**To:** design team
**Subject:** corded robotic pool cleaner, kick-off

A consumer pool-care brand wants a robotic cleaner that we make for it under contract, about 20,000 a year. Its customers are home owners who now brush and vacuum by hand. The machine must scrub and vacuum the floor and climb the walls by itself. It sells in the middle of the market: cost matters, but a leak or a broken handle in the second season would cost the brand more.

**Given**
- The brand's poolside box supplies 27 V DC, 180 W. The machine must work up to 18 m of cord away from it.
- The machine is rated at 24 V and 130 W, and sealed to IP68 for 3 m of water.
- Water is chlorinated and up to 35 °C. Between runs the machine stands in the sun.

**Targets**
- Travel at 0.25 m/s or more, in both directions, and steer without outside help.
- Hold 2 litres of debris, up to 1 kg wet, and keep back grains of 0.15 mm.
- The owner sees when the filter is full, and empties it without turning the machine over and without tools.
- No larger than 450 mm wide, 500 mm long and 280 mm high.
- No more than 10.5 kg dry, without the cord. One person lifts it out.
- The handle takes 150 N when the machine comes out full of water. People will also haul it up by the cord, so that takes 150 N too.
- A 12 mm test finger can't reach moving pump blades, with the filter in or out.
- A dealer can change a damaged cord without opening any sealed space.

Processes, suppliers and layout are open. Please come back with a layout, the numbers behind it, and a plain statement of what still has to be tested.

## Design

**Holding on to a wall**

The wall is the hard case. On the floor weight keeps the machine down; on a wall something must press it on, and its weight must not drag it off. So I want very little weight under water and a steady push toward the surface. The pump can give that push if it throws its water out of the top.

The 130 W come to 5.4 A at 24 V. I give 80 W to the pump and 1 A to each of two travel motors. The cord has 36 m of copper there and back; at 1.5 mm² that is 0.0175 × 36 / 1.5 = 0.42 Ω, which loses 2.3 V. The 27 V box still leaves 24.7 V.

I aim for 16 m³/h, or 4.4 l/s. The nozzle's mouth is about 62 × 43 mm inside, 2,070 mm², so the water leaves upward at 2.15 m/s and pushes back with 4.4 × 2.15 = 9.5 N. Four closed-cell foam floats, about a litre together, are sized to leave roughly 5 N of weight under water. They sit high, under the deck and on the chassis's rear wall, so the machine stays upright as it sinks.

For travel I compare wheels with tracks. At the foot of a wall the front end must pull itself up, so both ends need drive. Four driven wheels mean four motors or a gear train along each side. A track does it with one motor per side, and different speeds left and right steer it. I choose tracks 45 mm wide, with their axles 312 mm apart.

**One ring gear for wheel and brush**

A 36 mm planetary motor gives 1 N m at 150 rpm. Straight on the wheel it would run at 1.1 m/s and pull only 14.5 N. A slower gearbox would cure that, but it would hang the track's tension on a sealed shaft. So I put 60 inner teeth of module 2 in the wheel and a 16-tooth pinion on the motor. The ratio is 3.75, the wheel turns at 40 rpm, and 433 mm of track per turn gives 0.29 m/s. With gear losses about 3.3 N m reach the wheel, or 48 N at the track, and twice that for a short peak.

The pinion's teeth carry 1 / 0.016 = 63 N. Over 13 mm of face that is about 8 MPa at the root and 16 MPa at the peak, against some 25 MPa for acetal in fatigue. The wheel is glass-filled PP. A 20-tooth gear in the same ring turns the rear brush at 120 rpm, so its fins move twice as fast as the track and scrub. The front brush turns with the idler. Each roller is split in the middle, because the two sides run against each other in a turn. Fins and foam stand 1.2 mm proud of the treads and bend on the floor.

The track is TPU, moulded 1.2% short. With a modulus near 25 MPa, its 180 mm² band pulls 0.012 × 25 × 180 = 54 N in each run. At the 96 N peak the slack run keeps 54 − 48 = 6 N, so a new track runs without a tensioner. But TPU relaxes by more than the 6 / 54 = 11% that this allows, so before release it needs a tensioner, more stretch or a lower peak, and then a test of how the tension lasts. The wheel turns on plastic bushes on a 12 mm stainless stub. As a plain cantilever the stub sees the track's 108 N × 15.5 mm, about 10 MPa; the side cover also holds its outer end.

**Keeping three shafts dry**

Separately sealed motors would need three housings, a fourth for the board, and cables through all their walls. I put everything in one box of glass-filled PP. The two travel motors lie tail to tail, the pump motor stands upright, and the board fits below and ahead of the travel motors. The cover closes on a 3 mm O-ring in a 2.3 mm groove, a squeeze of 23%, with 14 screws. Each shaft leaves through two greased twin-lip seals. The cord plugs into a sealed M12 connector on the cover, so a dealer changes it from outside the box, once shells and deck are off.

The impeller is 68 mm across, with a pitch of 46 mm. At 2,800 rpm its open ring of 3,380 mm² would move 26 m³/h without slip, so 16 m³/h asks for about 60% of that. Upright vanes round the inlet leave less than 10 mm between them. In the outlet grille, ten vanes and a guard ring keep every opening under 11 mm.

**Emptying it from above**

A filter in the belly has a short water path, but the owner would have to turn over 10 kg and the water still inside. I load it from the top. Water enters a 173 × 26 mm slot in the floor, rises through a flat duct ahead of the basket and passes a rubber flap that keeps debris in when the pump stops. The duct stands 10 mm clear of the basket, so water from the front mesh can get away. The basket wraps round the pump and holds about 2.6 litres: 1.45 in its middle, 0.7 over the sloping front and 0.5 in the rear corners. Its PP frame is moulded over ten panels of 100 micron polyester cloth. Between its rim and the lid a bare gap of 0.3 mm would let grains of 0.15 mm past, so a soft sponge, 5 mm wide and 3 mm thick, lies in a 1.5 mm deep groove all round the rim. Glue doesn't hold on PP, so the groove is only 4.4 mm wide and pinches the sponge. The shut lid leaves it 1.8 mm. The play of the latch's hooks and pins and of the hinges lets the lid rise by about 0.8 mm over the front of the rim, and the sponge is then still squeezed by 3 − 1.8 − 0.8 = 0.4 mm.

The clear PC window carries the nozzle, so opening the lid uncovers both basket and pump outlet. A sprung latch holds the front. Two wells in the deck let fingers under the basket's rim.

**Lifting 15 kg by one end**

Held by its front handle, the machine hangs nose up and the 150 N run along the deck. Two flapped ports in the chassis's rear wall then let the water out. A level lift is worse: the grip stands 76 mm ahead of the chassis wall, which makes 11 N m. Three short ribs on each side and a diagonal one, 26 mm deep at its root, are there to carry this.

The cord has a moulded block that drops into a 13 mm notch in the chassis's front wall. Its cheeks overlap the wall by 2.5 mm along some 72 mm, so 150 N press with 0.8 MPa. The deck shuts the block in, and the plug inside sees no pull.

**Making and assembling**

At 20,000 a year moulds pay for nearly every piece. The sunlit shells are ASA, and chassis, side plates and duct are ABS. I split the body's skin so that each piece draws cleanly; the rear panel draws aft, so its vents need no slides. Stubs, brush axles and output shafts are turned from 316. Motors, bearings, seals, bushes, connectors, the cord set and A4 screws are bought.

The motor unit is built and leak-tested by itself, then lowered into the chassis and held by four screws from below. Cord, side plates, gears and brushes follow, then deck and shells, then wheels, tracks and side covers. Basket and lid come last. For service, a side cover comes off with five screws and frees track and wheel.

**Check against the brief**

- Size: met, 405 × 444 × 253 mm on unbent brushes.
- Mass: estimated at 9.5 kg; to be weighed.
- Supply and power: met on paper, 24.7 V at the end of 18 m and 128 W for the motors.
- Speed: met by calculation, 0.29 m/s both ways. Steering by the sensors on board is to be tested.
- Filter: the room is met, 2.6 litres. But 2 litres of debris, lying level, cover the whole inlet port and its flap, so the port must sit higher or the basket hold more below it. The flow at that fill is then to be tested, and so is the 1 kg load.
- Grains of 0.15 mm: not shown. The 0.1 mm cloth holds them, and the sponge in the basket's rim closes the gap to the lid, squeezed by 0.4 mm when the lid rides high. Warp and the sponge's own set can use that up, so they must be added in and the sponge thickened to suit. Before release the filter needs a test with such grains, and the sponge a trial of many rinses, as only the groove's pinch holds it when the lid is open.
- Seeing and emptying: met, through the window and from above by hand.
- Test finger: met, openings under 11 mm.
- Cord change: met, without opening the box, though shells and deck must come off first.
- IP68 at 3 m: to be tested.
- Walls: to be tested. 9.5 N of thrust against 5 N of weight needs friction of 0.53 and leaves little for slippery tiles. 1 kg of wet sand adds about 5 N under water and takes that past 1, so a full machine needs more thrust.
- Handle, 150 N: to be tested. I expect it to give about 6 mm in a level lift, as the front is open for the hand. That isn't settled: stress and fatigue at the ribs' roots must be worked out, and the ribs deepened if need be.
- Cord, 150 N: 0.8 MPa is little for ABS, which yields near 40; the chassis wall is to be tested. The cord's bend also loads relief and right shell, by how much is to be worked out.
- Water at 35 °C: to be tested. I expect about 77 °C at the controller under rated load, and it stops the drives at 80 °C. 3 K is too little on an estimate, so the board needs a better heat path to the box's wall, which isn't in the model yet.
- Chlorine and sun: open. The shells are ASA, but acetal gears, NBR seals, TPU tracks and the PC window need suitable grades and ageing trials.
- Cost: not costed.

One more weak spot is the lid's stop, only about 9 mm from the hinge pin. Ribs spread its load, but a hard push on the open lid should tip the machine before it breaks a hinge, and that needs a trial. If it doesn't, the stop must sit farther out.

design.py (build123d, millimetres) builds the pieces and their assembly, and ends with product, the parts list, where each made piece names the folder of its shop programs. Its other words: bodies: what moves as one, the first standing still; joins: how the copies of a body hold; joints: a tree, each at 0 in the pose drawn; stops: copies that meet at the end of a range; couples: gears, screws, belts and cables; rolls: how it runs on the floor; springs: their two ends; cables: drawn only; order: each copy with the way it comes from, and how far; show: about six seconds of the product at work; along: threaded on before the wire is fixed; limbs: a latch, tab or flap that bends as part of its piece; yearly: how many are made in a year; spec: the ratings, loads, sizes and flows of such a product; drives: what moves each axis; tools: tool points with their payload. Part 1 of 4:

FILE: design.py
"""Corded tracked pool cleaner. x runs across, +y toward the handle, z up; heights count from the treads."""

import functools
import math

from build123d import *


WALL = 3
DRAFT = 0.6  # usual draft of mouldings, degrees
SIDES = (1, -1)
X, Y, Z = Vector(1, 0, 0), Vector(0, 1, 0), Vector(0, 0, 1)
SMALL, MID, LARGE = 2.9, 3.5, 4.2  # thread-forming screws, ISO 7049
PIN_D, PIN_L, PIN_RIDGES = 4, 16, 4.25  # grooved pins, ISO 8745 in the hinges and ISO 8741 in the latch
PIN_TIGHT, PIN_FREE, PIN_PASS = 3.95, 4.3, 4.4
BUSH_WALL, BUSH_TIGHT, LEAD_IN = 1, 0.08, 0.5  # plain bushes in the sizes of ISO 3547
TAP_DRILL, TAP_DEPTH, TAP_ROOM = {4: 3.3, 5: 4.2}, 13, 3  # threads in the ends of shafts

# Tracks and wheels
TRACK_X, TRACK_W = 180, 45
TRACK_BAND, RIBS, RIB_H, RIB_W = 4, 44, 3.5, 5
PITCH, TRACK_TEETH, WHEEL_TEETH, IDLER_TEETH = 11.4, 85, 38, 22  # inner teeth, with their pitch in the middle of the band
TOOTH_H = {1: 4.5, -1: 2.3}  # the outer row, and the inner one, which passes over the ring gear
TOOTH_ROOT, TOOTH_TIP, TOOTH_PLAY = 5.4, 3.6, 0.6
TRACK_STRETCH = 0.012  # the loop is moulded this much shorter than its way round the wheels, which tensions it
GUIDE_W, GUIDE_PLAY, RIM_W = 3, 0.6, 37  # the plain band that runs between the two staggered rows of teeth, and the rim
WHEEL_PITCH_R, IDLER_PITCH_R = (PITCH * n / math.tau for n in (WHEEL_TEETH, IDLER_TEETH))
WHEEL_R, IDLER_R = WHEEL_PITCH_R - TRACK_BAND / 2, IDLER_PITCH_R - TRACK_BAND / 2
WHEEL_Y, WHEEL_Z, IDLER_Z = -144, WHEEL_R + TRACK_BAND + RIB_H, IDLER_R + TRACK_BAND + RIB_H
SPAN = 300
for _ in range(20):  # the straight runs, from the loop's length
    SLOPE = 2 * math.atan((WHEEL_R - IDLER_R) / SPAN)
    SPAN = (PITCH * TRACK_TEETH - WHEEL_PITCH_R * (math.pi + SLOPE) - IDLER_PITCH_R * (math.pi - SLOPE)) / 2
IDLER_Y = WHEEL_Y + SPAN
TRACK_MIDDLE, TRACK_TILT = (WHEEL_Y - WHEEL_R + IDLER_Y + IDLER_R) / 2, -math.degrees(SLOPE) / 2  # the tilt of the line from wheel to idler
SPOKES, WEB_X, WHEEL_SLOTS, SLOT_W = 5, 178, (22, 33.5, 45), 8.5  # the slots flush sand out of the ring gear, behind the side cover
STUB_D, STUB_PLAY, STUB_END, STUB_SOCKET = 12, 0.06, 195.5, 2.5  # its outer end stands in a socket of the side cover
STUB_X, STUB_TIGHT, COLLAR_X, COLLAR_D, COLLAR_T = 150.5, 0.06, 164.5, 18, 1.5  # its knurled root is pressed into the side plate up to the collar
HUB_X, HUB_END = 167.3, 191.7

# Gears
MODULE, PRESSURE, BACKLASH = 2, 20, 0.4
RING_TEETH, PINION_TEETH, BRUSH_TEETH = 60, 16, 20
GEAR_X, GEAR_W, RING_TIP, RING_ROOT = 161, 13, 58.6, 62.8
PINION_ANGLE = 50  # above the horizontal, toward the idler
PINION_CD, BRUSH_CD = (MODULE * (RING_TEETH - n) / 2 for n in (PINION_TEETH, BRUSH_TEETH))
MOTOR_Y = WHEEL_Y + PINION_CD * math.cos(math.radians(PINION_ANGLE))
MOTOR_Z = WHEEL_Z + PINION_CD * math.sin(math.radians(PINION_ANGLE))
BRUSH_ANGLE = 180 + math.degrees(math.asin((WHEEL_Z - IDLER_Z) / BRUSH_CD))
BRUSH_Y = WHEEL_Y + BRUSH_CD * math.cos(math.radians(BRUSH_ANGLE))

# Brushes
BRUSH_BITE, FIN_T = 1.2, (2, 1.2)  # fins and foam stand proud of the treads, so the pool's floor bends them; a fin's root and tip
BRUSH_R, FINS, FIN_RING_W, FIN_RINGS, FOAM_W = IDLER_Z + BRUSH_BITE, 18, 42, 3, 22
CORE_D, CORE_X, CORE_END, CORE_KEY, FOAM_BORE = 52, 0.5, 148.8, 0.4, 47
FIN_BORE, FIN_HUB = 50, 4.2
AXLE_D, AXLE_END, AXLE_SPIGOT, AXLE_PLAY = 10, 169, 7, 0.2
JOURNAL_D, HEX_AF, HEX_L, SHOULDER_X = 16, 13.4, 18, 162.6

# Chassis
TUB_X, TUB_REAR, TUB_FRONT, TUB_Z, TUB_TOP = 150, -157, 140, 14, 160
LIP_REAR, LIP_FRONT, LIP_Z, HOOD_R, HOOD_GAP = -206, 194, 100, 42, 2.8
PLATE_T, PLATE_RIM, STUB_RIBS = 2.8, 6.5, (0, 98, 122, 170, 285, 320)  # the ribs pass between gears and screws
PLATE_SCREWS = [(-174, 98.5), (-110, 19), (100, 19), (168, 99)]  # y, z
COVER_POSTS = [(-50, 32), (-50, 104), (108, 30), (108, 74)]  # y, z
COVER_X, COVER_POST_X, COVER_RIM, COVER_T, COVER_PLAY = 202, 195.5, 9, 2.5, 1
DECK_SCREWS_X, DECK_SCREWS_Y = 154.2, (-62, 42, 122)
BOX_FEET = [(s * x, y) for x, y in ((104, -89), (26, -42)) for s in SIDES]
FLOOR_RIBS, FLOOR_RIB_H = (-8, 24), 11
PANEL_SCREWS_X, PANEL_SCREWS_Z, PANEL_PILOT = (36, 80), 122, 15
DRAIN_X, DRAIN_W, DRAIN_Z, DRAIN_FLAP = sum(PANEL_SCREWS_X) / 2, 46, (106, 114), (60, 25, 1.5)
SILL = (100, -168, 99)  # a level sill on the rear hood, under the drain ports: half width, rear edge, height
SPIGOT_D, SPIGOT_H = 5.8, 1.2  # the rear panel is screwed down on these, and squeezes the drain flaps by a fifth

# Floats: they leave half a kilogram of weight under water, which the jet can hold on a wall, and put the centre of buoyancy over the centre of gravity
FLOAT_X, FLOAT_Y, FLOAT_Z, FLOAT, FLOAT_PEG = 88, 164, 104, (62, 42, 68), 19
REAR_FLOAT_Y, REAR_FLOAT, REAR_FLOAT_PEG, PUMP_ROOM = -124.5, (274, 57, 49.5), 76, 56
STERN_FLOAT_Z, STERN_FLOAT, STERN_PEG_X, STERN_PEG_Z = 153, (156, 44, 25), 58, 142
PEG_D, PEG_L = 4, 14

# Body shells: half outlines from front to rear
SKIN = [
    (100, [(0, 213), (60, 213), (118, 212), (158, 206), (178, 187), (188, 157), (193, 110), (195, 40), (195, -40), (193, -102), (188, -141), (176, -170), (153, -191),
           (120, -203), (64, -211), (0, -213)]),
    (140, [(0, 208), (60, 208), (117, 207), (155, 202), (175, 185), (186, 156), (191, 110), (193, 40), (193, -40), (191, -102), (186, -140), (174, -168), (151, -188),
           (119, -200), (64, -207), (0, -209)]),
    (165, [(0, 201), (60, 201), (114, 200), (150, 195), (171, 180), (183, 154), (188, 110), (190, 40), (190, -40), (187, -101), (181, -138), (168, -164), (146, -183),
           (116, -194), (63, -200), (0, -202)]),
    (182, [(0, 193), (60, 193), (108, 191), (140, 185), (160, 171), (173, 148), (181, 107), (184, 40), (184, -40), (177, -99), (167, -133), (154, -155), (135, -172),
           (110, -183), (61, -191), (0, -194)]),
    (192, [(0, 186), (60, 186), (101, 183), (126, 174), (143, 159), (157, 139), (169, 103), (177, 40), (176, -40), (165, -96), (151, -129), (138, -148), (121, -163),
           (101, -172), (58, -182), (0, -186)]),
]
SKIRT_Z, DECK_Z = 106, SKIN[-1][0]
SHELL_WALL, TRIM_WALL, TRIM_Z, SEAM = 3.5, 2, 172, 0.6
FRONT_SEAM_X, REAR_SEAM_X, PANEL_END = 118, 124, -168
TRIM_EDGE, TRIM_LAND = ((189, 40), (181, 78), (171, 104)), ((56, 173.4), (78, 182.2), (110, 192.5))  # the trim's upper edge from above, and from the side
TRIM_SEAM = ((148, 145), (198, 116))
SHELL_SCREWS = [(157, 96), (157, -8), (157, -84), (126, -145)]
FRONT_SCREWS = [(s * 74, 168) for s in SIDES]
UPPER_VENT = [(114, 180), (84, 183), (0, 186)], [(114, 178), (84, 176), (0, 175)]  # top and bottom edge, x and z
LOWER_VENT = [(106, 170, 3), (92, 134, 14)]
DECK_CORNER = ((149, -100), (105, TUB_REAR), 166)  # the sloped rear corners: two points on top, and the corner's height
DUCT_PANEL, PANEL_STEP = (92, 112, 146, 1.5), (48, 124, 0.7)  # half width, from, to, height; the step in its rear edge: half width, to, depth
DECK_SEAM, DECK_VENT, DECK_BEAD = (122, 148.5), (74, 162), ((123, 111), (120, 126), (112, 138))
HAND_Y, GRIP_TOP, GRIP_EDGE = 184, 207, 2.5
BRACE_AT, BRACE_ANGLE, BRACE_L, BRACE_DEPTH, BRACE_T = (148, 138.5), 32, 74, (26, 5), 2.2  # ribs from the deck's front corners to the roots of the grip
FINGER_X, FINGER_Y = 46, 174  # the recess for the fingers, between latch and handle
FINGER_Z, FINGER_R = 158, 10  # its floor and corners
RELIEF_AT, RELIEF_D, RELIEF_Z, SOCKET_Z, CABLE_D = (137, 189), 18, 190, 166, 10
ANCHOR_Z, ANCHOR_NECK, ANCHOR_LAP, ANCHOR_T = 137, 13, 2.5, 4  # the block on the cord that slides into the chassis's front wall

# Lid
LID_RIM = [(0, 226), (59, 215), (97, 199), (128, 176), (152, 147), (168, 104), (175, 53), (177, 3), (174, -49), (164, -96), (147, -135), (121, -161),
           (74, -178), (0, -185)]
LID_Z, LID_WALL, LID_SEAM_Y = DECK_Z + 1, 2.7, 158
LID_CROWN = [(LID_Z, 0), (204, 0.12), (214, 0.34), (222, 0.64), (226, 1)]  # height, and the share of the way from rim to crest
WINDOW_Y, WINDOW_R, CREST_R, LIP_LOW = 57, 151, 157, 213
WINDOW_Z, WINDOW_EDGE_Z, WINDOW_TOP = 195.3, 228, 240
WINDOW_FRONT = [(160, 157), (104, 157), (83, 179), (40, 177)]
WINDOW_VENTS = (99, 110)
WINDOW_SCREWS = [(s * x, y) for x, y in ((152, 108), (162, 20), (84, -102)) for s in SIDES]
HANDLE_SCREWS = [(s * x, y) for x, y in ((103, 180), (38, 212)) for s in SIDES]
PUMP_Y, NOZZLE_R, NOZZLE_NECK, NOZZLE_TOP, MOUTH_Y, MOUTH = -70, 43, 237, 252, -82, (34, 25.5)
SEAL_X, SEAL_REAR, SEAL_FRONT, SEAL_R = 127, -72, 104, 59  # the rib that closes on the basket
KNUCKLE_X, KNUCKLE_Y, KNUCKLE_L, KNUCKLE_R, KNUCKLE_TURN = 97, -165, 25, 16, 12
HINGE_Y, HINGE_Z, HINGE_ARM, LID_OPEN = -170, 198, 6, 100
EAR_RIB_Y, EAR_RIB_TOP, EAR_RIB_T = (-146, -100), 222, 1.8  # a rib runs on from each hinge ear, level at first, then up into the blue ring
ARM_RIB_Y, ARM_RIB_T = -112, 2.2  # a rib runs on from each hinge arm along the deck, under the blue ring
LATCH_PAD = [(41, 172, 2), (47, 148, 8), (42, 140, 6)]
LATCH_TOP, LATCH_TILT, NOTCH_X, NOTCH_Y = 234, 7, 48, 137
LATCH_Y, LATCH_Z, LATCH_TURN, LATCH_EARS = 163, 216, 15, (35.5, 40.5)
HOOK_X, HOOK_W, HOOK_Y, HOOK_BITE = 21, 14, 167.3, 4.5
SPRING_Y, SPRING_OD, SPRING_WIRE, SPRING_L, SPRING_FREE = 147, 8, 0.7, 28, 38

# Basket: inner faces
BASKET_WALL, BASKET_TOP, BASKET_LOW, MESH_T, MESH_LAP, BASKET_RIB = 2.2, DECK_Z + 3, 42, 0.5, 2.5, 7
BASKET_SIDE = ((82, 36), (121, BASKET_TOP))  # x, z
BASKET_FRONT = ((52, 36), (94, BASKET_TOP))  # y, z
BASKET_REAR = ((-45, 118), (-66, BASKET_TOP))
FLOOR_CENTRE, FLOOR_R = (-92, -38), 162
BAY_Y, BAY_R, BAY_LEAN = -72, 66, 5.5  # the round wall about the pump
PORT_X, PORT_Z, FLAP_PEG_Z, FLAP_PEGS, FLAP_T = 78, (128, 160), 172, (-60, 0, 60), 1.5
FLAP_ROOT, FLAP_OPEN = 6, 45
DUCT_W, DUCT_DEPTH, DUCT_WALL, DUCT_EAR_X, DUCT_EAR_Z = 182, 36, 2.2, 100, 28
DUCT_GAP, DUCT_RIB_X = 10, 60  # the water from the front panels leaves between basket and duct; two ribs back the duct's head
PORT_GASKET_W, PORT_GASKET_T, PORT_GASKET_GAP = 4, 4, 2.8  # sponge round the duct's mouth, squeezed by the basket
BASKET_PLAY = 0.5  # in the deck
RIM_SEAL_W, RIM_SEAL_T, RIM_GROOVE, RIM_PINCH = 5, 3, 1.5, 0.6  # sponge in a narrower groove of the basket's rim, squeezed by the window's rib
LIFT_X, LIFT_Y, LIFT_DEPTH, LIFT_R, LIFT_WALL = (126, 146), (-66, -32), 14, 5, 2  # wells in the deck, under the blue ring, where fingers get under the basket's rim

# Motor unit
BOX_X, BOX_REAR, BOX_FRONT, BOX_TOP, BOX_Z = 136, -137, -68, 129, 20
WELL_R, BAY_X, BAY_REAR = 45, 118, -110
FLANGE_W, FLANGE_T, FLANGE_X, BOX_LID_T = 14.5, 4.5, 144.5, 3.5
GASKET_OFF, GASKET_D, GROOVE_W, GROOVE_DEPTH, BOLT_OFF = 4, 3, 3.9, 2.3, 10.5
END_RIB_X, CORNER_OFF = 139.5, 7.5  # the cover's end ribs lie over the O-ring, in line with the corner screws
BOX_SCREWS = [(s * x, y) for s in SIDES for x, y in (
    *[(x, BOX_REAR - BOLT_OFF) for x in (28, 84)], (85, BOX_FRONT + BOLT_OFF), (END_RIB_X, BOX_REAR - CORNER_OFF), (END_RIB_X, BOX_FRONT + CORNER_OFF),
    *[((WELL_R + BOLT_OFF) * math.sin(a), PUMP_Y + (WELL_R + BOLT_OFF) * math.cos(a)) for a in map(math.radians, (20, 60))])]
MOTOR_X, GEARBOX_D, GEARBOX_L, CAN_L, ENCODER_L, MOTOR_PCD, MOTOR_SPIGOT = 114, 36, 33, 57, 14, 28, 22
MOTOR_SHAFT, MOTOR_FLAT, MOTOR_SHAFT_L = 8, 7, 20
BRACKET_T, BRACKET_R, TAB_T, TAB_Z, TAB_OFF, TAB_HOLE, TAB_END = 4.4, 18.5, 2.6, 14, 14, 13, 18
NOSE_D, NOSE_BORE, NOSE_TIGHT, NOSE_END, SET_SCREW_HOLE = 19, 15.6, 0.04, 139, 5.5  # the bracket's nose centres the gear motor in the bore of the bearing
SHAFT_X, SLEEVE_D, SEAT_D, SET_SCREW_X, SET_SCREW_L, SHAFT_END = 119, 15, 12, 128, 4, 171
NECK_D, NECK_FLATS, BEARING_SHOULDER = 11, 8, 14
BEARING_X, BEARING, DRIVE_SEAL, SNOUT_D, SNOUT_END = 139.5, (12, 21, 5), (12, 22, 7), 28, 159.5  # bearing 6801
SEAL_TIGHT = 0.1  # at the mouth of a shaft seal's bore; the draft adds to it
PUMP_D, PUMP_L, PUMP_PCD, PUMP_EAR_T, PUMP_SEAL = 60, 96, 76, 4, (8, 19, 7)
PUMP_SEAL_Z, IMPELLER_Z, IMPELLER_D, IMPELLER_H, BLADES, BLADE_PITCH = 134, 158, 68, 18, 4, 46
PUMP_END, HUB_TIGHT = (6, 5), 0.04  # the shaft's end and its flat, which are pressed into the hub
IMPELLER_SEAT, SEAT_WASHER = 167, (6.4, 12, 1.6)  # the hub's foot, and the washer under it, ISO 7089
POST_PCD, POST_TOP, DUCT_BORE = 96, 156, 70
INLET_VANES, INLET_VANE_R, INLET_VANE_TOP = 24, (40, 47), 151
GRILLE_D, GRILLE_H, VANES, GUARD_R, GRILLE_SCREWS = 76, 20, 10, 24.3, [(s * 30, -112) for s in SIDES]
CORD_AT, CORD_TURN, CORD_TAIL, CORD_MOUTH, ELBOW_Z, ELBOW_L = (88, -84), 20, 10, 15.5, 30, 32  # the cord's M12 connector, from the cover's top
BOARD_AT, BOARD, BOARD_HOLES = (77, -89.5, 42), (78, 38, 1.6), (70, 30)
VH = {"pitch": 3.96, "end": 2.9, "sides": (-5.2, 4.5), "height": 11.5, "floor": 3.2, "plug": 16.5, "post": 1.14, "hole": 1.7, "boss": (-1.5, 3.4, 1.45)}  # JST VH, shrouded
PH = {"pitch": 2, "end": 1.95, "sides": (-2.8, 1.7), "height": 6, "floor": 1.5, "plug": 8.3, "post": 0.5, "hole": 0.75}  # JST PH
CONTACT_GRIP = 0.05
PROBE_AT, PROBE_PITCH, PROBE_PIN, PROBE_HOLE, PROBE_GAP = (9.27, -16), 2.54, 0.6, 0.8, 1  # the leak electrodes reach down to this gap over the box's floor
SOCKETS = {"supply": (VH, 3, (22, 12.5)), "pump": (VH, 2, (-24, 12.5)), "right": (PH, 6, (-4, -15)), "left": (PH, 6, (-22, -15))}  # series, ways, place on the board


# ---------------------------------------------------------------- features that many pieces share

def frame_at(at, way, across=None):
    """A plane at a point, with its z along way."""
    return Plane(origin=at, z_dir=way, x_dir=across or (Y if abs(Vector(way).normalized().X) > 0.9 else X))


def outline(points):
    """A flat face through points (u, v), or (u, v, corner radius)."""
    area = sum(a[0] * b[1] - b[0] * a[1] for a, b in zip(points, [*points[1:], points[0]]))
    with BuildSketch() as sketch:
        Polygon(*[p[:2] for p in (points if area > 0 else points[::-1])], align=None)
        for u, v, *radius in points:
            if radius:
                fillet(sketch.vertices().sort_by_distance((u, v, 0))[0], radius[0])
    return sketch.face()


def both(half):
    """An outline from its right half."""
    return [*half, *[(-u, *rest) for u, *rest in half[::-1] if u]]


def oblong(u0, u1, v0, v1, *radius):
    return [(u0, v0, *radius), (u1, v0, *radius), (u1, v1, *radius), (u0, v1, *radius)]


def pad(shape, start, end, axis="z", draft=0, mode=Mode.ADD):
    """Extrudes an outline or sketch along an axis; with draft it narrows toward the end."""
    plane, sign = {"x": (Plane.YZ, 1), "y": (Plane.XZ, -1), "z": (Plane.XY, 1)}[axis]
    way = plane.z_dir * math.copysign(1, sign * (end - start))
    faces = [plane.offset(sign * start) * f for f in (outline(shape) if isinstance(shape, list) else shape).faces()]
    extrude([f if f.normal_at().dot(way) > 0 else -f for f in faces], abs(end - start), taper=draft, mode=mode)


def rod(at, way, d, length, draft=0, mode=Mode.ADD):
    """A round pin from a point along a way; with draft it narrows, with negative draft it widens."""
    with Locations(frame_at(at, way)):
        if draft:
            Cone(d / 2, d / 2 - length * math.tan(math.radians(draft)), length, align=(Align.CENTER, Align.CENTER, Align.MIN), mode=mode)
        else:
            Cylinder(d / 2, length, align=(Align.CENTER, Align.CENTER, Align.MIN), mode=mode)


def hole(at, way, d, length, draft=0):
    rod(at, way, d, length, draft, Mode.SUBTRACT)


def turned(profile, at=(0, 0, 0), way=Z, mode=Mode.ADD):
    """Revolves a profile of (radius, height) about a way."""
    revolve(frame_at(at, way) * (Plane.XZ * outline(profile)), Axis(at, way), mode=mode)


def pilot(screw):
    return round(0.8 * screw, 1)


def clear(screw):
    return screw + 0.4


def boss(mouth, way, screw, length, depth):
    """A screw boss from its mouth into the piece, with its pilot hole and lead-in."""
    rod(mouth, way, 2.2 * screw, length, -DRAFT)
    pilot_hole(mouth, way, screw, depth)


def pilot_hole(mouth, way, screw, depth):
    r = pilot(screw) / 2
    turned([(0, 0), (r + 0.4, 0), (r + 0.02, 0.6), (r + 0.02 - lean(depth), depth), (0, depth)], mouth, way, Mode.SUBTRACT)


def bush_seat(mouth, way, shaft, depth):
    """A reamed bore, with its lead-in, for the bush of a shaft."""
    r = shaft / 2 + BUSH_WALL
    turned([(0, 0), (r + LEAD_IN, 0), (r, LEAD_IN), (r, depth), (0, depth)], mouth, way, Mode.SUBTRACT)


def ribbed_seat(mouth, way, d, depth):
    """A drafted bore whose six straight crush ribs grip a part of the diameter d."""
    with BuildPart() as seat:
        rod((0, 0, 0), Z, d + 0.55, depth, DRAFT)
        with PolarLocations(0, 3, angular_range=180):
            Box(2 * d, 1.8, 3 * depth, mode=Mode.SUBTRACT)
        turned([(0, 0), (d / 2 + 0.3, 0), (d / 2 - 0.1, 0.6), (d / 2 - 0.1, depth), (0, depth)])
    add(Location(frame_at(mouth, way)) * seat.part, mode=Mode.SUBTRACT)


def blade(profile, middle, thick, root, tip, axis="x"):
    """A rib square to x or y that thins, for draft, from the height of its root to that of its tip."""
    less = lean(abs(tip - root))
    with BuildPart() as rib:
        pad(profile, middle - thick, middle + thick, axis)
        pad([(middle + s * (thick / 2 - e), z) for s, e, z in ((-1, 0, root), (1, 0, root), (1, less, tip), (-1, less, tip))], -300, 300, "y" if axis == "x" else "x",
            mode=Mode.INTERSECT)
    add(rib.part)


def lean(length, draft=DRAFT):
    return length * math.tan(math.radians(draft))


def along(line, z):
    """Where a line through two points (u, z) is at the height z."""
    (u0, z0), (u1, z1) = line
    return u0 + (u1 - u0) * (z - z0) / (z1 - z0)


def polar(r, angle):
    return r * math.cos(math.radians(angle)), r * math.sin(math.radians(angle))


def oval(half, z, spacing):
    """A closed smooth outline at the height z through its right half, which runs from front to rear."""
    knots = [0]
    for a, b in zip(spacing, spacing[1:]):
        knots.append(knots[-1] + math.dist(a, b))
    return Face(Wire([Edge.make_spline([Vector(s * x, y, z) for x, y in half], [X * s, X * -s], parameters=knots, scale=False) for s in SIDES]))


def hull(rows, wall):
    """A smooth solid through rows of (z, half outline), or the room a wall's thickness inside it, open below."""
    grid = [[Vector(x, y, z) for x, y in half] for z, half in rows]
    sections = []
    for k, row in enumerate(grid):
        normals = []
        for i in range(len(row)):
            round_ = X if i == 0 else -X if i == len(row) - 1 else (row[i + 1] - row[i]).normalized() + (row[i] - row[i - 1]).normalized()
            upward = sum(((b[i] - a[i]).normalized() for a, b in zip(grid[max(k - 1, 0):k + 1], grid[max(k - 1, 0) + 1:k + 2])), Vector())
            normals.append(upward.cross(round_).normalized())
        drop = 0 if k == 0 else 1 if k == len(grid) - 1 else sum(n.Z for n in normals) / len(normals)
        inner = [p - Vector(n.X, n.Y, 0) * (wall * (1 - drop * n.Z) / (1 - n.Z ** 2)) for p, n in zip(row, normals)]
        sections.append(oval([(p.X, p.Y) for p in inner], rows[k][0] - wall * drop - (k == 0) * wall / 4, rows[0][1]))
    with BuildPart() as body:
        loft(sections)
    return body.part


def gear_outline(teeth, tip, root, thicker):
    """Involute teeth, the first one on +x; thicker is added to each flank."""
    r = MODULE * teeth / 2
    base = r * math.cos(math.radians(PRESSURE))
    involute = lambda radius: math.tan(a := math.acos(min(base / radius, 1))) - a
    half = lambda radius: math.degrees(math.pi / 2 / teeth + thicker / r + involute(r) - involute(radius))
    start = max(root, base + 0.1)
    radii = [start + (tip - start) * f for f in (0, 0.3, 0.65, 1)]
    edges = []
    for k in range(teeth):
        a, b = k * 360 / teeth, (k + 1) * 360 / teeth
        edges += [Edge.make_spline([Vector(polar(q, a + s * half(q))) for q in radii], parameters=[0, 1, 2, 3]) for s in SIDES]
        edges.append(Edge.make_line(polar(tip, a - half(tip)), polar(tip, a + half(tip))))
        if start > root:
            edges += [Edge.make_line(polar(root, a + s * half(start)), polar(start, a + s * half(start))) for s in SIDES]
        edges.append(Edge.make_line(polar(root, a + half(start)), polar(root, b - half(start))))
    return Face(Wire(edges))


def gear_teeth(teeth, tip, root, thicker, start, end, mode=Mode.ADD):
    """Teeth from z = start, with draft toward z = end."""
    less = lean(abs(end - start))
    loft([Pos(0, 0, z) * gear_outline(teeth, tip - e, root - e, thicker - e) for z, e in ((start, 0), (end, less))], ruled=True, mode=mode)


def flatted(d, across):
    """A round with one flat, on +x."""
    with BuildSketch() as sketch:
        Circle(d / 2)
        with Locations((across, 0)):
            Rectangle(d, d, mode=Mode.SUBTRACT)
    return sketch.face()


def two_flats(d, across):
    """A round with flats on +x and -x."""
    with BuildSketch() as sketch:
        Circle(d / 2)
        Rectangle(across, 2 * d, mode=Mode.INTERSECT)
    return sketch.face()


# ---------------------------------------------------------------- body shells

@functools.cache
def skin(wall=0):
    (z0, low), (z1, high) = SKIN[:2]
    skirt = lambda f: (z0 + f * (z1 - z0), [(x + f * (u - x), y + f * (v - y)) for (x, y), (u, v) in zip(low, high)])  # keeps its draft even
    return hull([skirt(-0.5), SKIN[0], skirt(0.5), *SKIN[1:]], wall)


@functools.cache
def track_room(gap):
    """The room of the right track and its side plate under the shell."""
    with BuildPart() as room:
        pad(track_outline(TRACK_BAND + RIB_H + gap), TUB_X - 20, 220, "x")
        pad([(TUB_X - 8 - gap, 0), (220, 0), (220, 170), (TUB_X + 8 - gap, 170)], -230, 230, "y", mode=Mode.INTERSECT)
    return room.part


def deck_opening(gap):
    (x0, y0), (x1, y1), _ = DECK_CORNER
    return both([(x1 + 3 + gap, y1 - 30), (x1 + 3 + gap, y1 - 2), (x0 + gap, y0 - 6 - gap), (x0 + gap, TUB_FRONT + gap), (124 + gap, 174 + gap), (112, HAND_Y + gap)])


def trim_zone(gap):
    """Where the dark trim and front cover lie in the right shell."""
    *flank, (tip_x, tip_y) = TRIM_EDGE
    with BuildSketch() as plan:
        with BuildLine():
            edge = ThreePointArc(*[(x - gap, y) for x, y in flank], (tip_x, tip_y - 2.5 * gap))
            Polyline(edge @ 1, (166 + gap, 88 - gap), (140, 88 - gap), (90, 150), (90, 230), (210, 230), (210, TRIM_EDGE[0][1]), edge @ 0)
        make_face()
    with BuildPart() as zone:
        pad(plan.sketch, TRIM_Z - gap, DECK_Z + 5)
    return zone.part


def ahead_of_seam(gap):
    return [(u, v + gap) for u, v in TRIM_SEAM] + [(230, TRIM_SEAM[1][1]), (230, 240), (0, 240), (0, TRIM_SEAM[0][1])]


@functools.cache
def side_shell():
    with BuildPart() as recess:
        add(trim_zone(SEAM / 2))
        add(skin(TRIM_WALL), mode=Mode.SUBTRACT)
    with BuildPart() as shell:
        add(skin())
        add(skin(SHELL_WALL), mode=Mode.SUBTRACT)
        pad([(FRONT_SEAM_X, 230), (FRONT_SEAM_X, 0), (REAR_SEAM_X, -120), (REAR_SEAM_X - 8, -138), (REAR_SEAM_X - 8, -152), (REAR_SEAM_X, -160), (REAR_SEAM_X, -230),
             (220, -230), (220, 230)], SKIRT_Z, DECK_Z + 5, mode=Mode.INTERSECT)
        add(track_room(5), mode=Mode.SUBTRACT)
        add(recess.part, mode=Mode.SUBTRACT)
        pad(deck_opening(1), TRIM_Z, DECK_Z + 5, mode=Mode.SUBTRACT)
        pad(deck_plan(SEAM), TRIM_Z, DECK_Z + 5, mode=Mode.SUBTRACT)
        for x, y in SHELL_SCREWS:
            hole((x, y, DECK_Z + 1), -Z, clear(MID), 6)
    return shell.part


def cord_slot():
    """The cord slips sideways into the socket of its relief here, under the front cover."""
    return Location(RELIEF_AT, 225) * outline(oblong(0, 24, -CABLE_D / 2 - 0.5, CABLE_D / 2 + 0.5))


def make_right_shell():
    with BuildPart() as tube:  # the socket of the cable relief
        rod((*RELIEF_AT, SOCKET_Z), Z, RELIEF_D + 4, DECK_Z - SOCKET_Z, -DRAFT)
        add(skin(SHELL_WALL - 0.5), mode=Mode.INTERSECT)
    with BuildPart() as shell:
        add(side_shell())
        add(tube.part)
        hole((*RELIEF_AT, SOCKET_Z - 4), Z, RELIEF_D - 0.4, DECK_Z - SOCKET_Z + 5, -DRAFT)
        pad(cord_slot(), DECK_Z + 1, SOCKET_Z - 4, draft=DRAFT, mode=Mode.SUBTRACT)
    return shell.part


def make_left_shell():
    with BuildPart() as shell:
        add(mirror(side_shell(), Plane.YZ, mode=Mode.PRIVATE))
    return shell.part


@functools.cache
def make_right_trim():
    with BuildSketch() as land:
        with BuildLine():
            edge = ThreePointArc(*TRIM_LAND)
            Polyline(edge @ 1, (0, DECK_Z + 5), (0, TRIM_Z - 1), (TRIM_LAND[0][0], TRIM_Z - 1), edge @ 0)
        make_face()
    with BuildPart() as trim:
        add(skin())
        add(skin(TRIM_WALL), mode=Mode.SUBTRACT)
        add(trim_zone(0), mode=Mode.INTERSECT)
        pad(ahead_of_seam(-SEAM), TRIM_Z - 1, DECK_Z + 6, mode=Mode.SUBTRACT)
        pad(deck_opening(1), TRIM_Z - 1, DECK_Z + 6, mode=Mode.SUBTRACT)
        pad(deck_plan(SEAM), TRIM_Z, DECK_Z + 5, mode=Mode.SUBTRACT)
        pad(land.sketch, TRIM_EDGE[-1][0] - 1.5, 200, "x", mode=Mode.SUBTRACT)
        hole((*SHELL_SCREWS[0], DECK_Z + 1), -Z, clear(MID), 6)
    return trim.part


def make_left_trim():
    right = make_right_trim()
    with BuildPart() as trim:
        add(mirror(right, Plane.YZ, mode=Mode.PRIVATE))
    return trim.part


def finger_recess(wall):
    """The room for the fingers under the hand hole, grown by a wall."""
    with BuildPart() as recess:
        pad(oblong(-FINGER_X - wall, FINGER_X + wall, FINGER_Y - wall, 240, FINGER_R + wall), DECK_Z, FINGER_Z - wall, draft=2)
        fillet(recess.edges().group_by(Axis.Z)[0].filter_by(lambda edge: edge.center().Y < 230), FINGER_R - 2 + wall)
    return recess.part


def make_front_cover():
    under = DECK_Z - WALL
    with BuildPart() as scoop:
        add(finger_recess(TRIM_WALL))
        add(skin(TRIM_WALL / 2), mode=Mode.INTERSECT)
        split(bisect_by=Plane.XY.offset(under - SEAM), keep=Keep.BOTTOM)
        for s in SIDES:  # the latch's hooks swing here
            pad([(s * HOOK_X + u, z) for u, z in both([(HOOK_W / 2 + 1.5, under - 10), (HOOK_W / 2 + 2, under)])], HOOK_Y, HOOK_Y + 12, "y", mode=Mode.SUBTRACT)
    with BuildPart() as zone:
        pad(both(ahead_of_seam(0)[:4]), TRIM_Z, DECK_Z + 5)
        pad(oblong(SEAM - FRONT_SEAM_X, FRONT_SEAM_X - SEAM, 160, 240), SKIRT_Z, TRIM_Z + 1)
    with BuildPart() as tabs:
        for x, y in FRONT_SCREWS:
            pad([(x - 8, y - 8, 5), (x + 8, y - 8, 5), (x + 8, 200), (x - 8, 200)], under - TRIM_WALL, under)
        add(skin(TRIM_WALL / 2), mode=Mode.INTERSECT)
    with BuildPart() as cover:
        add(skin())
        add(skin(TRIM_WALL), mode=Mode.SUBTRACT)
        add(zone.part, mode=Mode.INTERSECT)
        pad(deck_opening(1), TRIM_Z - 1, DECK_Z + 6, mode=Mode.SUBTRACT)
        pad(deck_plan(SEAM), under - SEAM, DECK_Z + 5, mode=Mode.SUBTRACT)
        add(scoop.part)
        add(finger_recess(0), mode=Mode.SUBTRACT)
        add(tabs.part)
        for x, y in FRONT_SCREWS:
            rod((x, y, under - 1), -Z, 2.2 * MID, 12, DRAFT)
            pilot_hole((x, y, under), -Z, MID, 11.5)
        hole((*RELIEF_AT, SOCKET_Z), Z, RELIEF_D + 0.6, DECK_Z - SOCKET_Z + 1)
    return cover.part


def make_rear_panel():
    (top, bottom), seat = UPPER_VENT, rear_face(PANEL_SCREWS_Z) - SPIGOT_H
    with BuildSketch() as vent:
        with BuildLine():
            Spline(*both(top))
            Spline(*both(bottom))
            for s in SIDES:
                Line(*[(s * x, z) for x, z in (top[0], bottom[0])])
        make_face()
    with BuildPart() as bosses:
        for x in PANEL_SCREWS_X:
            for s in SIDES:
                boss((s * x, seat, PANEL_SCREWS_Z), -Y, MID, 60, PANEL_PILOT + 1)
        add(skin(SHELL_WALL / 2), mode=Mode.INTERSECT)
    with BuildPart() as panel:
        add(skin())
        add(skin(SHELL_WALL), mode=Mode.SUBTRACT)
        pad(oblong(SEAM - REAR_SEAM_X, REAR_SEAM_X - SEAM, SKIRT_Z, DECK_Z - 1.5), PANEL_END, -220, "y", DRAFT, Mode.INTERSECT)
        pad(oval([(x * 1.003, y * 1.003) for x, y in SKIN[-1][1]], 0, SKIN[0][1]), TRIM_Z, DECK_Z, mode=Mode.SUBTRACT)  # room for the lid's edge to swing
        add([knuckle_room(s) for s in SIDES], mode=Mode.SUBTRACT)
        pad(vent.sketch, -150, -220, "y", mode=Mode.SUBTRACT)
        pad(both(LOWER_VENT), -150, -220, "y", mode=Mode.SUBTRACT)
        add(bosses.part)
        for x in PANEL_SCREWS_X:
            for s in SIDES:
                hole((s * x, seat - PANEL_PILOT, PANEL_SCREWS_Z), -Y, MID, 60, -DRAFT)  # cores out the long boss
    return panel.part


# ---------------------------------------------------------------- lid, handle and latch

@functools.cache
def lid_hull(wall=0):
    crest = [(CREST_R * x / math.hypot(x, y - WINDOW_Y), WINDOW_Y + CREST_R * (y - WINDOW_Y) / math.hypot(x, y - WINDOW_Y)) for x, y in LID_RIM]
    return hull([(z, [(x + (u - x) * f, y + (v - y) * f) for (x, y), (u, v) in zip(LID_RIM, crest)]) for z, f in LID_CROWN], wall)


def knuckle_room(side):
    """The notch in the rear panel in which a hinge's dome swings."""
    with BuildPart() as notch:
        with BuildSketch(Plane.XY.offset(TRIM_Z)), Locations((side * KNUCKLE_X, KNUCKLE_Y)):
            Ellipse(KNUCKLE_L + 1.5, KNUCKLE_R + 1.5, rotation=side * KNUCKLE_TURN)
        extrude(amount=DECK_Z)
        split(bisect_by=frame_at((0, KNUCKLE_Y - KNUCKLE_R, HINGE_Z - 12), (0, *polar(1, 88))), keep=Keep.TOP)
    return notch.part


def knuckle(side, wall):
    """The dome over one hinge."""
    place = Plane(origin=(side * KNUCKLE_X, KNUCKLE_Y, DECK_Z - 1), x_dir=(*polar(1, side * KNUCKLE_TURN), 0), z_dir=-Y.rotate(Axis.Z, side * KNUCKLE_TURN))
    with BuildPart() as dome:
        with BuildSketch(place):
            Ellipse(KNUCKLE_L - wall, KNUCKLE_R - wall)
            split(bisect_by=Plane.XZ, keep=Keep.TOP)
        revolve(axis=Axis(place.origin, place.x_dir))
    return dome.part


def lid_room(wall, low=LIP_LOW):
    """The blue ring less a wall: its outside at 0, its hollow at LID_WALL."""
    top = LID_CROWN[-1][0]
    with BuildPart() as room:
        add(lid_hull(wall))
        turned([(0, 180), (WINDOW_R + wall + 0.3, 180), (WINDOW_R + wall + 0.3, low - 6), (WINDOW_R + wall + (0.6 if wall else 0), top - 6 - wall / 2),
                (CREST_R - 1 + wall / 2, top + 0.5 - wall), (CREST_R - 1 + wall / 2, top + 5), (0, top + 5)], (0, WINDOW_Y, 0), mode=Mode.SUBTRACT)
    return room.part


@functools.cache
def blue_ring(low):
    with BuildPart() as ring:
        add(lid_room(0))
        add(lid_room(LID_WALL), mode=Mode.SUBTRACT)
        hole((0, WINDOW_Y, 180), Z, 2 * (WINDOW_R + LID_WALL + 1.5), low - 180)  # the inner lip ends here
    return ring.part


def make_lid_frame():
    with BuildPart() as domes:
        for s in SIDES:
            add(knuckle(s, 0))
        add(lid_hull(LID_WALL), mode=Mode.SUBTRACT)
    with BuildPart() as ears:
        for s in SIDES:
            for e in SIDES:
                x = s * KNUCKLE_X + e * (HINGE_ARM / 2 + 0.4 + WALL / 2)
                pad(oblong(x - WALL / 2, x + WALL / 2, HINGE_Y - 14, HINGE_Y + 7), DECK_Z + 18, LID_Z, draft=DRAFT)
                blade([(HINGE_Y, LID_Z), (EAR_RIB_Y[0], LID_Z), (EAR_RIB_Y[1], EAR_RIB_TOP), (HINGE_Y, EAR_RIB_TOP)], x, EAR_RIB_T, EAR_RIB_TOP, LID_Z)
        add(lid_hull(LID_WALL / 2) + [knuckle(s, LID_WALL / 2) for s in SIDES], mode=Mode.INTERSECT)
    with BuildPart() as bosses:
        for x, y in WINDOW_SCREWS:
            boss((x, y, WINDOW_Z + LID_WALL), Z, SMALL, 30, 19)
        add(lid_hull(LID_WALL / 2), mode=Mode.INTERSECT)
    with BuildPart() as lid:
        add(blue_ring(LIP_LOW))
        add(domes.part)
        add([knuckle(s, LID_WALL) for s in SIDES], mode=Mode.SUBTRACT)
        pad(oblong(-200, 200, -200, LID_SEAM_Y - SEAM), LID_Z + 0.01, 240, mode=Mode.INTERSECT)
        add(ears.part)
        add(bosses.part)
        hole((0, PUMP_Y, LID_Z), Z, 2 * NOZZLE_R + 1.6, 40)
        for s in SIDES:
            hole((s * (KNUCKLE_X - 7), HINGE_Y, HINGE_Z), X * s, PIN_TIGHT, 14)
            hole((s * (KNUCKLE_X + 7), HINGE_Y, HINGE_Z), X * s, PIN_D + 1, 30)  # the pin goes in here
    return lid.part


def make_handle():
    with BuildPart() as bosses:
        for x, y in HANDLE_SCREWS:
            boss((x, y, DECK_Z + WALL), Z, MID, 36, 24)
        add(lid_hull(LID_WALL / 2), mode=Mode.INTERSECT)
    with BuildPart() as handle:
        add(blue_ring(GRIP_TOP + 0.3))
        pad(oblong(-200, 200, LID_SEAM_Y + SEAM / 2, 240), LID_Z - 1, 240, mode=Mode.INTERSECT)
        add(bosses.part)
    return handle.part


def seal_plan(more):
    """The rib round the basket's mouth."""
    with BuildSketch() as plan:
        add(outline(oblong(-SEAL_X - more, SEAL_X + more, SEAL_REAR - more, SEAL_FRONT + more, 8 + more)))
        with Locations((0, PUMP_Y - 1)):
            Circle(SEAL_R - more, mode=Mode.SUBTRACT)
        fillet([v for v in plan.vertices() if abs(v.X) < SEAL_R + 10 and v.Y < SEAL_REAR + 10 - more and abs(v.Y - SEAL_REAR + more) < 0.01], 6 + more)
    return plan.face()


def window_dome(wall):
    """The window's round part, cut off in front and notched for the latch."""
    low, r = WINDOW_Z - 2 * bool(wall), WINDOW_R - wall
    with BuildPart() as dome:
        with BuildSketch(Plane.XZ.offset(-WINDOW_Y)) as profile:
            with BuildLine():
                Polyline((0, WINDOW_TOP - wall), (0, low), (r - 0.1, low), (r - 1.2, WINDOW_EDGE_Z - wall))
                TangentArc((0, WINDOW_TOP - wall), (r - 1.2, WINDOW_EDGE_Z - wall), tangent=(1, 0))
            make_face()
            fillet(profile.vertices().sort_by_distance((r, WINDOW_EDGE_Z, 0))[0], 14 - wall)
        revolve(axis=Axis((0, WINDOW_Y, 0), Z))
        pad(offset(outline(both([*WINDOW_FRONT[::-1], (WINDOW_FRONT[0][0] + 20, -120)])), -wall, kind=Kind.INTERSECTION, mode=Mode.PRIVATE), WINDOW_Z - 3, WINDOW_TOP + 2,
            draft=11, mode=Mode.INTERSECT)
        pad(oblong(-NOTCH_X - 1 - wall, NOTCH_X + 1 + wall, NOTCH_Y - 1 - wall, 200, 8 + wall), WINDOW_TOP + 2, WINDOW_Z + LID_WALL - wall * 2.5, draft=1.2,
            mode=Mode.SUBTRACT)
    return dome.part


def nozzle(wall):
    """A round throat up to the dome, and the cone that leans back from it to the oval mouth."""
    r, neck = NOZZLE_R - wall, NOZZLE_NECK - 0.6 * wall
    with BuildPart() as spout:
        for z, y, across, fore in ((WINDOW_Z - 2 * bool(wall), PUMP_Y, r, r - 0.05), (neck, PUMP_Y, r - 0.5, r - 0.55),
                                   (NOZZLE_TOP + 0.4 * wall, MOUTH_Y - 0.75 * wall, MOUTH[0] - 1.35 * wall, MOUTH[1] - 2 * wall)):
            with BuildSketch(Plane.XY.offset(z)):
                with Locations((0, y)):
                    Ellipse(across, fore)
        loft(ruled=True)
    return spout.part


def window_body(wall):
    with BuildPart() as body:
        add(window_dome(wall))
        pad(seal_plan(1.2 - wall), WINDOW_Z - 2 * bool(wall), WINDOW_Z + 11 - wall, draft=DRAFT)  # roofs over the basket's rear corners
        add(nozzle(wall))
    return body.part


def make_window():
    with BuildPart() as rib:
        pad(seal_plan(1.5), WINDOW_TOP + 1, WINDOW_Z, draft=DRAFT)
        pad(seal_plan(-0.8), WINDOW_Z, WINDOW_TOP + 2, draft=DRAFT, mode=Mode.SUBTRACT)
        add(window_dome(LID_WALL / 2), mode=Mode.INTERSECT)
    with BuildPart() as throat:
        rod((0, PUMP_Y, WINDOW_Z), Z, 2 * NOZZLE_R - 1.4, NOZZLE_NECK - WINDOW_Z, -DRAFT)
        add(window_dome(LID_WALL / 2), mode=Mode.INTERSECT)
        add(nozzle(LID_WALL), mode=Mode.SUBTRACT)
    with BuildPart() as tabs:
        for x, y in WINDOW_SCREWS:
            inward = (Vector(0, WINDOW_Y) - Vector(x, y)).normalized()
            reach = math.hypot(x, y - WINDOW_Y) - WINDOW_R + 1.5
            with BuildSketch(Plane(origin=(x, y, WINDOW_Z), x_dir=inward, z_dir=Z)):
                add(outline([(-4, -5, 3), (reach, -8), (reach, 8), (-4, 5, 3)]))
                Circle(clear(SMALL) / 2, mode=Mode.SUBTRACT)
            extrude(amount=LID_WALL)
    with BuildPart() as window:
        add(window_body(0))
        add(window_body(LID_WALL), mode=Mode.SUBTRACT)
        add(throat.part)
        add(rib.part)
        add(tabs.part)
        pad(oblong(-NOTCH_X + 10, NOTCH_X - 10, HOOK_Y, 200), WINDOW_Z - 1, WINDOW_Z + 5, mode=Mode.SUBTRACT)  # the hooks pass here and stop on this edge
        rod((0, SPRING_Y, WINDOW_Z + LID_WALL), Z, SPRING_OD - 2 * SPRING_WIRE - 0.6, 4, 5)
        for y in WINDOW_VENTS:
            hole((0, y, WINDOW_TOP + 1), -Z, 3, 7)
        for s in SIDES:
            blade([(s * x, z) for x, z in ((LATCH_EARS[-1] + 1.6, WINDOW_Z + 1), (LATCH_EARS[-1] + 1.8, LATCH_Z), (NOTCH_X + 1.5, LATCH_Z + 2),
                                           (NOTCH_X + 1.5, WINDOW_Z + 1))],
                  LATCH_Y - 5, 1.8, WINDOW_Z, LATCH_Z + 3, "y")  # centres the latch
            hole((s * (NOTCH_X - 1), LATCH_Y, LATCH_Z), X * s, PIN_PASS, 6)
            hole((s * (NOTCH_X + 5), LATCH_Y, LATCH_Z), X * s, 6, 60)  # the pin and its punch go in here
    return window.part


def latch_face(y, below=0):
    return LATCH_TOP - below - lean(y - sum(p[1] for p in LATCH_PAD[::2]) / 2, LATCH_TILT)


def latch_bore():
    """The hole through a pair of ears, with a lead-in on the outside."""
    r, first, mouth = PIN_TIGHT / 2, LATCH_EARS[0] - 1.5, LATCH_EARS[-1] + 0.6
    return [(0, first), (r, first), (r, mouth), (r + 1, mouth + 1), (0, mouth + 1)]


def make_latch():
    floor, catch, turn = WINDOW_Z + LID_WALL, DECK_Z - WALL - 0.7, math.radians(LATCH_TURN)
    heel_y = LATCH_Y - 14  # this corner of the ears lands on the window when the pad is pressed
    heel_z = LATCH_Z + (floor - LATCH_Z + 14 * math.sin(turn)) / math.cos(turn)
    with BuildPart() as latch:
        pad(both(LATCH_PAD), LATCH_TOP - 10, LATCH_TOP + 5, draft=2)
        pad([(y, latch_face(y, t)) for y, t in ((130, 0), (180, 0), (180, 3.5), (130, 3.5))], -50, 50, "x", mode=Mode.INTERSECT)
        fillet(latch.faces().sort_by(SortBy.AREA)[-2:].sort_by(Axis.Z)[-1].edges(), 1.5)
        for s in SIDES:
            for x in LATCH_EARS:
                blade([(heel_y, heel_z), (LATCH_Y + 4.5, LATCH_Z - 6), (LATCH_Y + 5, latch_face(LATCH_Y + 5, 2)), (heel_y - 0.6, latch_face(heel_y, 2))], s * x, 2.6,
                      LATCH_TOP, floor)
            turned(latch_bore(), (0, LATCH_Y, LATCH_Z), X * s, Mode.SUBTRACT)
            hook = [(HOOK_Y, latch_face(HOOK_Y, 2)), (HOOK_Y, catch), (HOOK_Y - HOOK_BITE, catch), (HOOK_Y - HOOK_BITE, catch - 1), (HOOK_Y + 0.8, catch - 7),
                    (HOOK_Y + 2.8, catch - 7), (HOOK_Y + 3.6, latch_face(HOOK_Y + 3.6, 2))]
            blade(hook, s * HOOK_X, HOOK_W, LATCH_TOP, catch - 8)
        rod((0, SPRING_Y, floor + SPRING_L), Z, SPRING_OD + 1, latch_face(SPRING_Y, 2) - floor - SPRING_L, -2)
        rod((0, SPRING_Y, floor + SPRING_L), -Z, SPRING_OD - 2 * SPRING_WIRE - 0.8, 3, 8)
        hole((0, SPRING_Y, floor + SPRING_L - 3), Z, 3, 8, 1)
    return latch.part


def make_latch_spring():
    with BuildPart() as spring:
        rod((0, 0, 0), Z, SPRING_OD, SPRING_L)
        hole((0, 0, 0), Z, SPRING_OD - 2 * SPRING_WIRE, SPRING_L)
    return spring.part


# ---------------------------------------------------------------- chassis and deck

def rear_face(z):
    """The outside of the chassis's rear wall."""
    return TUB_REAR - lean(TUB_TOP - z)


def pan_profile(inset, reach=0):
    """All that lies above the chassis's floor and brush hoods, seen from the side."""
    rear, front = BRUSH_Y + BRUSH_R + HOOD_GAP, IDLER_Y - BRUSH_R - HOOD_GAP
    return [(LIP_REAR - reach, LIP_Z - 8 + inset), (rear - 2.5 + inset, LIP_Z + inset, HOOD_R + inset), (rear + 1 + inset, TUB_Z + inset, 8 - inset),
            (front - 1 - inset, TUB_Z + inset, 8 - inset), (front + 2.5 - inset, LIP_Z + inset, HOOD_R + inset), (LIP_FRONT + reach, LIP_Z - 5 + inset),
            (LIP_FRONT + reach, 260), (LIP_REAR - reach, 260)]


def duct_y(z):
    """The duct's rear wall, at a height."""
    return along(BASKET_FRONT, z) + BASKET_WALL + DUCT_GAP


def intake_slot(more):
    y = duct_y(TUB_Z + WALL)
    return oblong(-DUCT_W / 2 + 4.6 - more, DUCT_W / 2 - 4.6 + more, y + 6 - more, y + DUCT_DEPTH - 4 + more, 3 + more)


def duct_ear_y():
    return duct_y(DUCT_EAR_Z) + DUCT_DEPTH / 2


def anchor_outline(more):
    """The neck of the cord's anchor, from the front."""
    half, foot = ANCHOR_NECK / 2 + more, ANCHOR_Z - ANCHOR_NECK / 2 - more
    return [(RELIEF_AT[0] + u, *rest) for u, *rest in both([(half, foot, half - 1), (half + lean(TUB_TOP - foot), TUB_TOP)])]

def make_chassis():
    floor = TUB_Z + WALL
    with BuildPart() as walls:
        pad([(rear_face(0), 0), (TUB_FRONT + lean(TUB_TOP), 0), (TUB_FRONT, TUB_TOP), (TUB_REAR, TUB_TOP)], -TUB_X, TUB_X, "x")
        pad(oblong(-TUB_X + 2.4, TUB_X - 2.4, TUB_REAR + 2.4, TUB_FRONT - 2.4, 3), TUB_TOP, 0, draft=0.5, mode=Mode.SUBTRACT)
        low, top = ((DUCT_PLACE * Pos(0, DUCT_DEPTH - lean(z), z)).position for z in (135, 153))
        for s in SIDES:  # the duct's head leans on these
            blade([(low.Y - 1, TUB_Z), (low.Y, low.Z), (top.Y, top.Z), (TUB_FRONT - 1, top.Z), (TUB_FRONT - 1, TUB_Z)], s * DUCT_RIB_X, 2.8, LIP_Z - 20, TUB_TOP)
        pad(pan_profile(WALL / 2), -TUB_X - 1, TUB_X + 1, "x", mode=Mode.INTERSECT)
    with BuildPart() as chassis:
        pad(pan_profile(0), -TUB_X, TUB_X, "x")
        pad(pan_profile(WALL, 1), -TUB_X - 1, TUB_X + 1, "x", mode=Mode.SUBTRACT)
        pad(both([(96, LIP_REAR + 8), (TUB_X - 22, -188), (TUB_X + 1, -180), (TUB_X + 1, 178), (TUB_X - 18, LIP_FRONT - 1)]), 0, TUB_TOP, mode=Mode.INTERSECT)
        add(walls.part)
        pad(oblong(SILL[1], TUB_REAR, SILL[2] - 2, SILL[2]), -SILL[0], SILL[0], "x")
        for y in FLOOR_RIBS:
            pad(oblong(1 - TUB_X, TUB_X - 1, y - 1.1, y + 1.1), floor - 1, floor + FLOOR_RIB_H, draft=DRAFT)
        pad(intake_slot(2), floor - 1, floor + 3)  # collar that locates the duct
        pad(intake_slot(0), TUB_Z - 1, floor + 5, draft=1, mode=Mode.SUBTRACT)
        for s in SIDES:
            slot = SNOUT_D / 2 + 1
            pad([(MOTOR_Y - slot - 1, TUB_TOP + 1), (MOTOR_Y - slot, MOTOR_Z - slot, slot - 1), (MOTOR_Y + slot, MOTOR_Z - slot, slot - 1),
                 (MOTOR_Y + slot + 1, TUB_TOP + 1)], s * (TUB_X - 5), s * (TUB_X + 1), "x", mode=Mode.SUBTRACT)
            for y, z in PLATE_SCREWS:
                rod((s * TUB_X, y, z), X * -s, 2 * LARGE, 18)
                if z < LIP_Z / 2:
                    pad(oblong(y - LARGE, y + LARGE, TUB_Z + 1, z), s * TUB_X, s * (TUB_X - 18), "x")
                pilot_hole((s * TUB_X, y, z), X * -s, LARGE, 15.5)
            for y in DECK_SCREWS_Y:
                pad([(s * (TUB_X - 1), y - 3.9), (s * (DECK_SCREWS_X + 3.8), y - 3.7, 3), (s * (DECK_SCREWS_X + 3.8), y + 3.7, 3), (s * (TUB_X - 1), y + 3.9)], TUB_TOP,
                    TUB_TOP - 12)
                pilot_hole((s * DECK_SCREWS_X, y, TUB_TOP), -Z, MID, 13)
            for e in SIDES:
                rod((s * FLOAT_X + e * FLOAT_PEG, FLOAT_Y, FLOAT_Z + PEG_L), -Z, PEG_D, FLOAT_Z + PEG_L + 2 - LIP_Z, -1)
                pad(oblong(s * FLOAT_X + e * FLOAT_PEG - 1, s * FLOAT_X + e * FLOAT_PEG + 1, FLOAT_Y - 14, FLOAT_Y + 18), LIP_Z - 2.5, FLOAT_Z, draft=DRAFT)
            boss((s * DUCT_EAR_X, duct_ear_y(), DUCT_EAR_Z), -Z, MID, DUCT_EAR_Z - floor + 1, DUCT_EAR_Z - floor)
            pad(oblong(s * DRAIN_X - DRAIN_W / 2, s * DRAIN_X + DRAIN_W / 2, *DRAIN_Z, 3), TUB_REAR - 3, TUB_REAR + 5, "y", mode=Mode.SUBTRACT)
            for x in PANEL_SCREWS_X:
                rod((s * x, rear_face(PANEL_SCREWS_Z) - SPIGOT_H, PANEL_SCREWS_Z), Y, SPIGOT_D, SPIGOT_H + 1)
                hole((s * x, TUB_REAR - 3, PANEL_SCREWS_Z), Y, clear(MID), 8)
            rod((s * STERN_PEG_X, rear_face(STERN_PEG_Z) - PEG_L, STERN_PEG_Z), Y, PEG_D, PEG_L + 1, -1)
        for x, y in BOX_FEET:
            rod((x, y, BOX_Z), -Z, 15, BOX_Z - floor + 1, -10)
            hole((x, y, TUB_Z), Z, 10.5, WALL, 10)
            hole((x, y, TUB_Z), Z, clear(LARGE), 10)
        pad(anchor_outline(0), TUB_FRONT - 4, TUB_FRONT + 2, "y", mode=Mode.SUBTRACT)
    return chassis.part


def deck_plan(more):
    """The deck's plate ahead of the chassis, with the loop under the handle."""
    with BuildSketch() as plan:
        add(oval([(x * (1 + (more - 2) / 185), WINDOW_Y + (y - WINDOW_Y) * (1 + (more - 2) / 170)) for x, y in LID_RIM], 0, LID_RIM))
        add(outline(oblong(-TUB_X + 2 - more, TUB_X - 2 + more, TUB_FRONT - 2, 240)), mode=Mode.INTERSECT)
    return plan.face()


def deck_corner(side, inset):
    """The plane of a sloped rear corner, or one that lies inside it."""
    a, b, corner = DECK_CORNER
    p, q, r = Vector(side * a[0], a[1], DECK_Z), Vector(side * b[0], b[1], DECK_Z), Vector(side * TUB_X, TUB_REAR, corner)
    return Plane(origin=p, z_dir=(q - p).cross(r - p) * side).offset(-inset)


def deck_box(inset):
    """The deck's skirt and plate over the chassis, less a wall."""
    low, top, x = TUB_TOP - bool(inset), DECK_Z - inset, TUB_X - inset
    with BuildPart() as box:
        pad([(TUB_REAR + inset, low), (TUB_FRONT - inset, low), (TUB_FRONT - inset + (-0.4 if inset else 0.4), top), (TUB_REAR + inset + 0.8, top)], -x, x, "x")
        pad(both([(x, low), (x - 0.8, top)]), -200, 200, "y", mode=Mode.INTERSECT)
        for s in SIDES:
            split(bisect_by=deck_corner(s, inset), keep=Keep.BOTTOM)
    return box.part


def grip_profile():
    """The room inside the handle's loop; the edge that the fingers close on is round."""
    r, under = WINDOW_R - 2, DECK_Z - WALL
    return [(0, under - 1), (r + GRIP_EDGE + 0.2, under - 1), (r + GRIP_EDGE + 0.2, under), (r, under, GRIP_EDGE), (r + 0.5, GRIP_TOP + 11), (0, GRIP_TOP + 11)]


def lift_wells(wall):
    """The room for the fingers on both sides of the basket, grown by a wall."""
    (inner, outer), (rear, front) = LIFT_X, LIFT_Y
    with BuildPart() as wells:
        for s in SIDES:
            pad(oblong(s * (inner - wall), s * (outer + wall), rear - wall, front + wall, LIFT_R + wall), DECK_Z, DECK_Z - LIFT_DEPTH - wall, draft=2)
        fillet(wells.edges().group_by(Axis.Z)[0], LIFT_R - 2 + wall)
    return wells.part
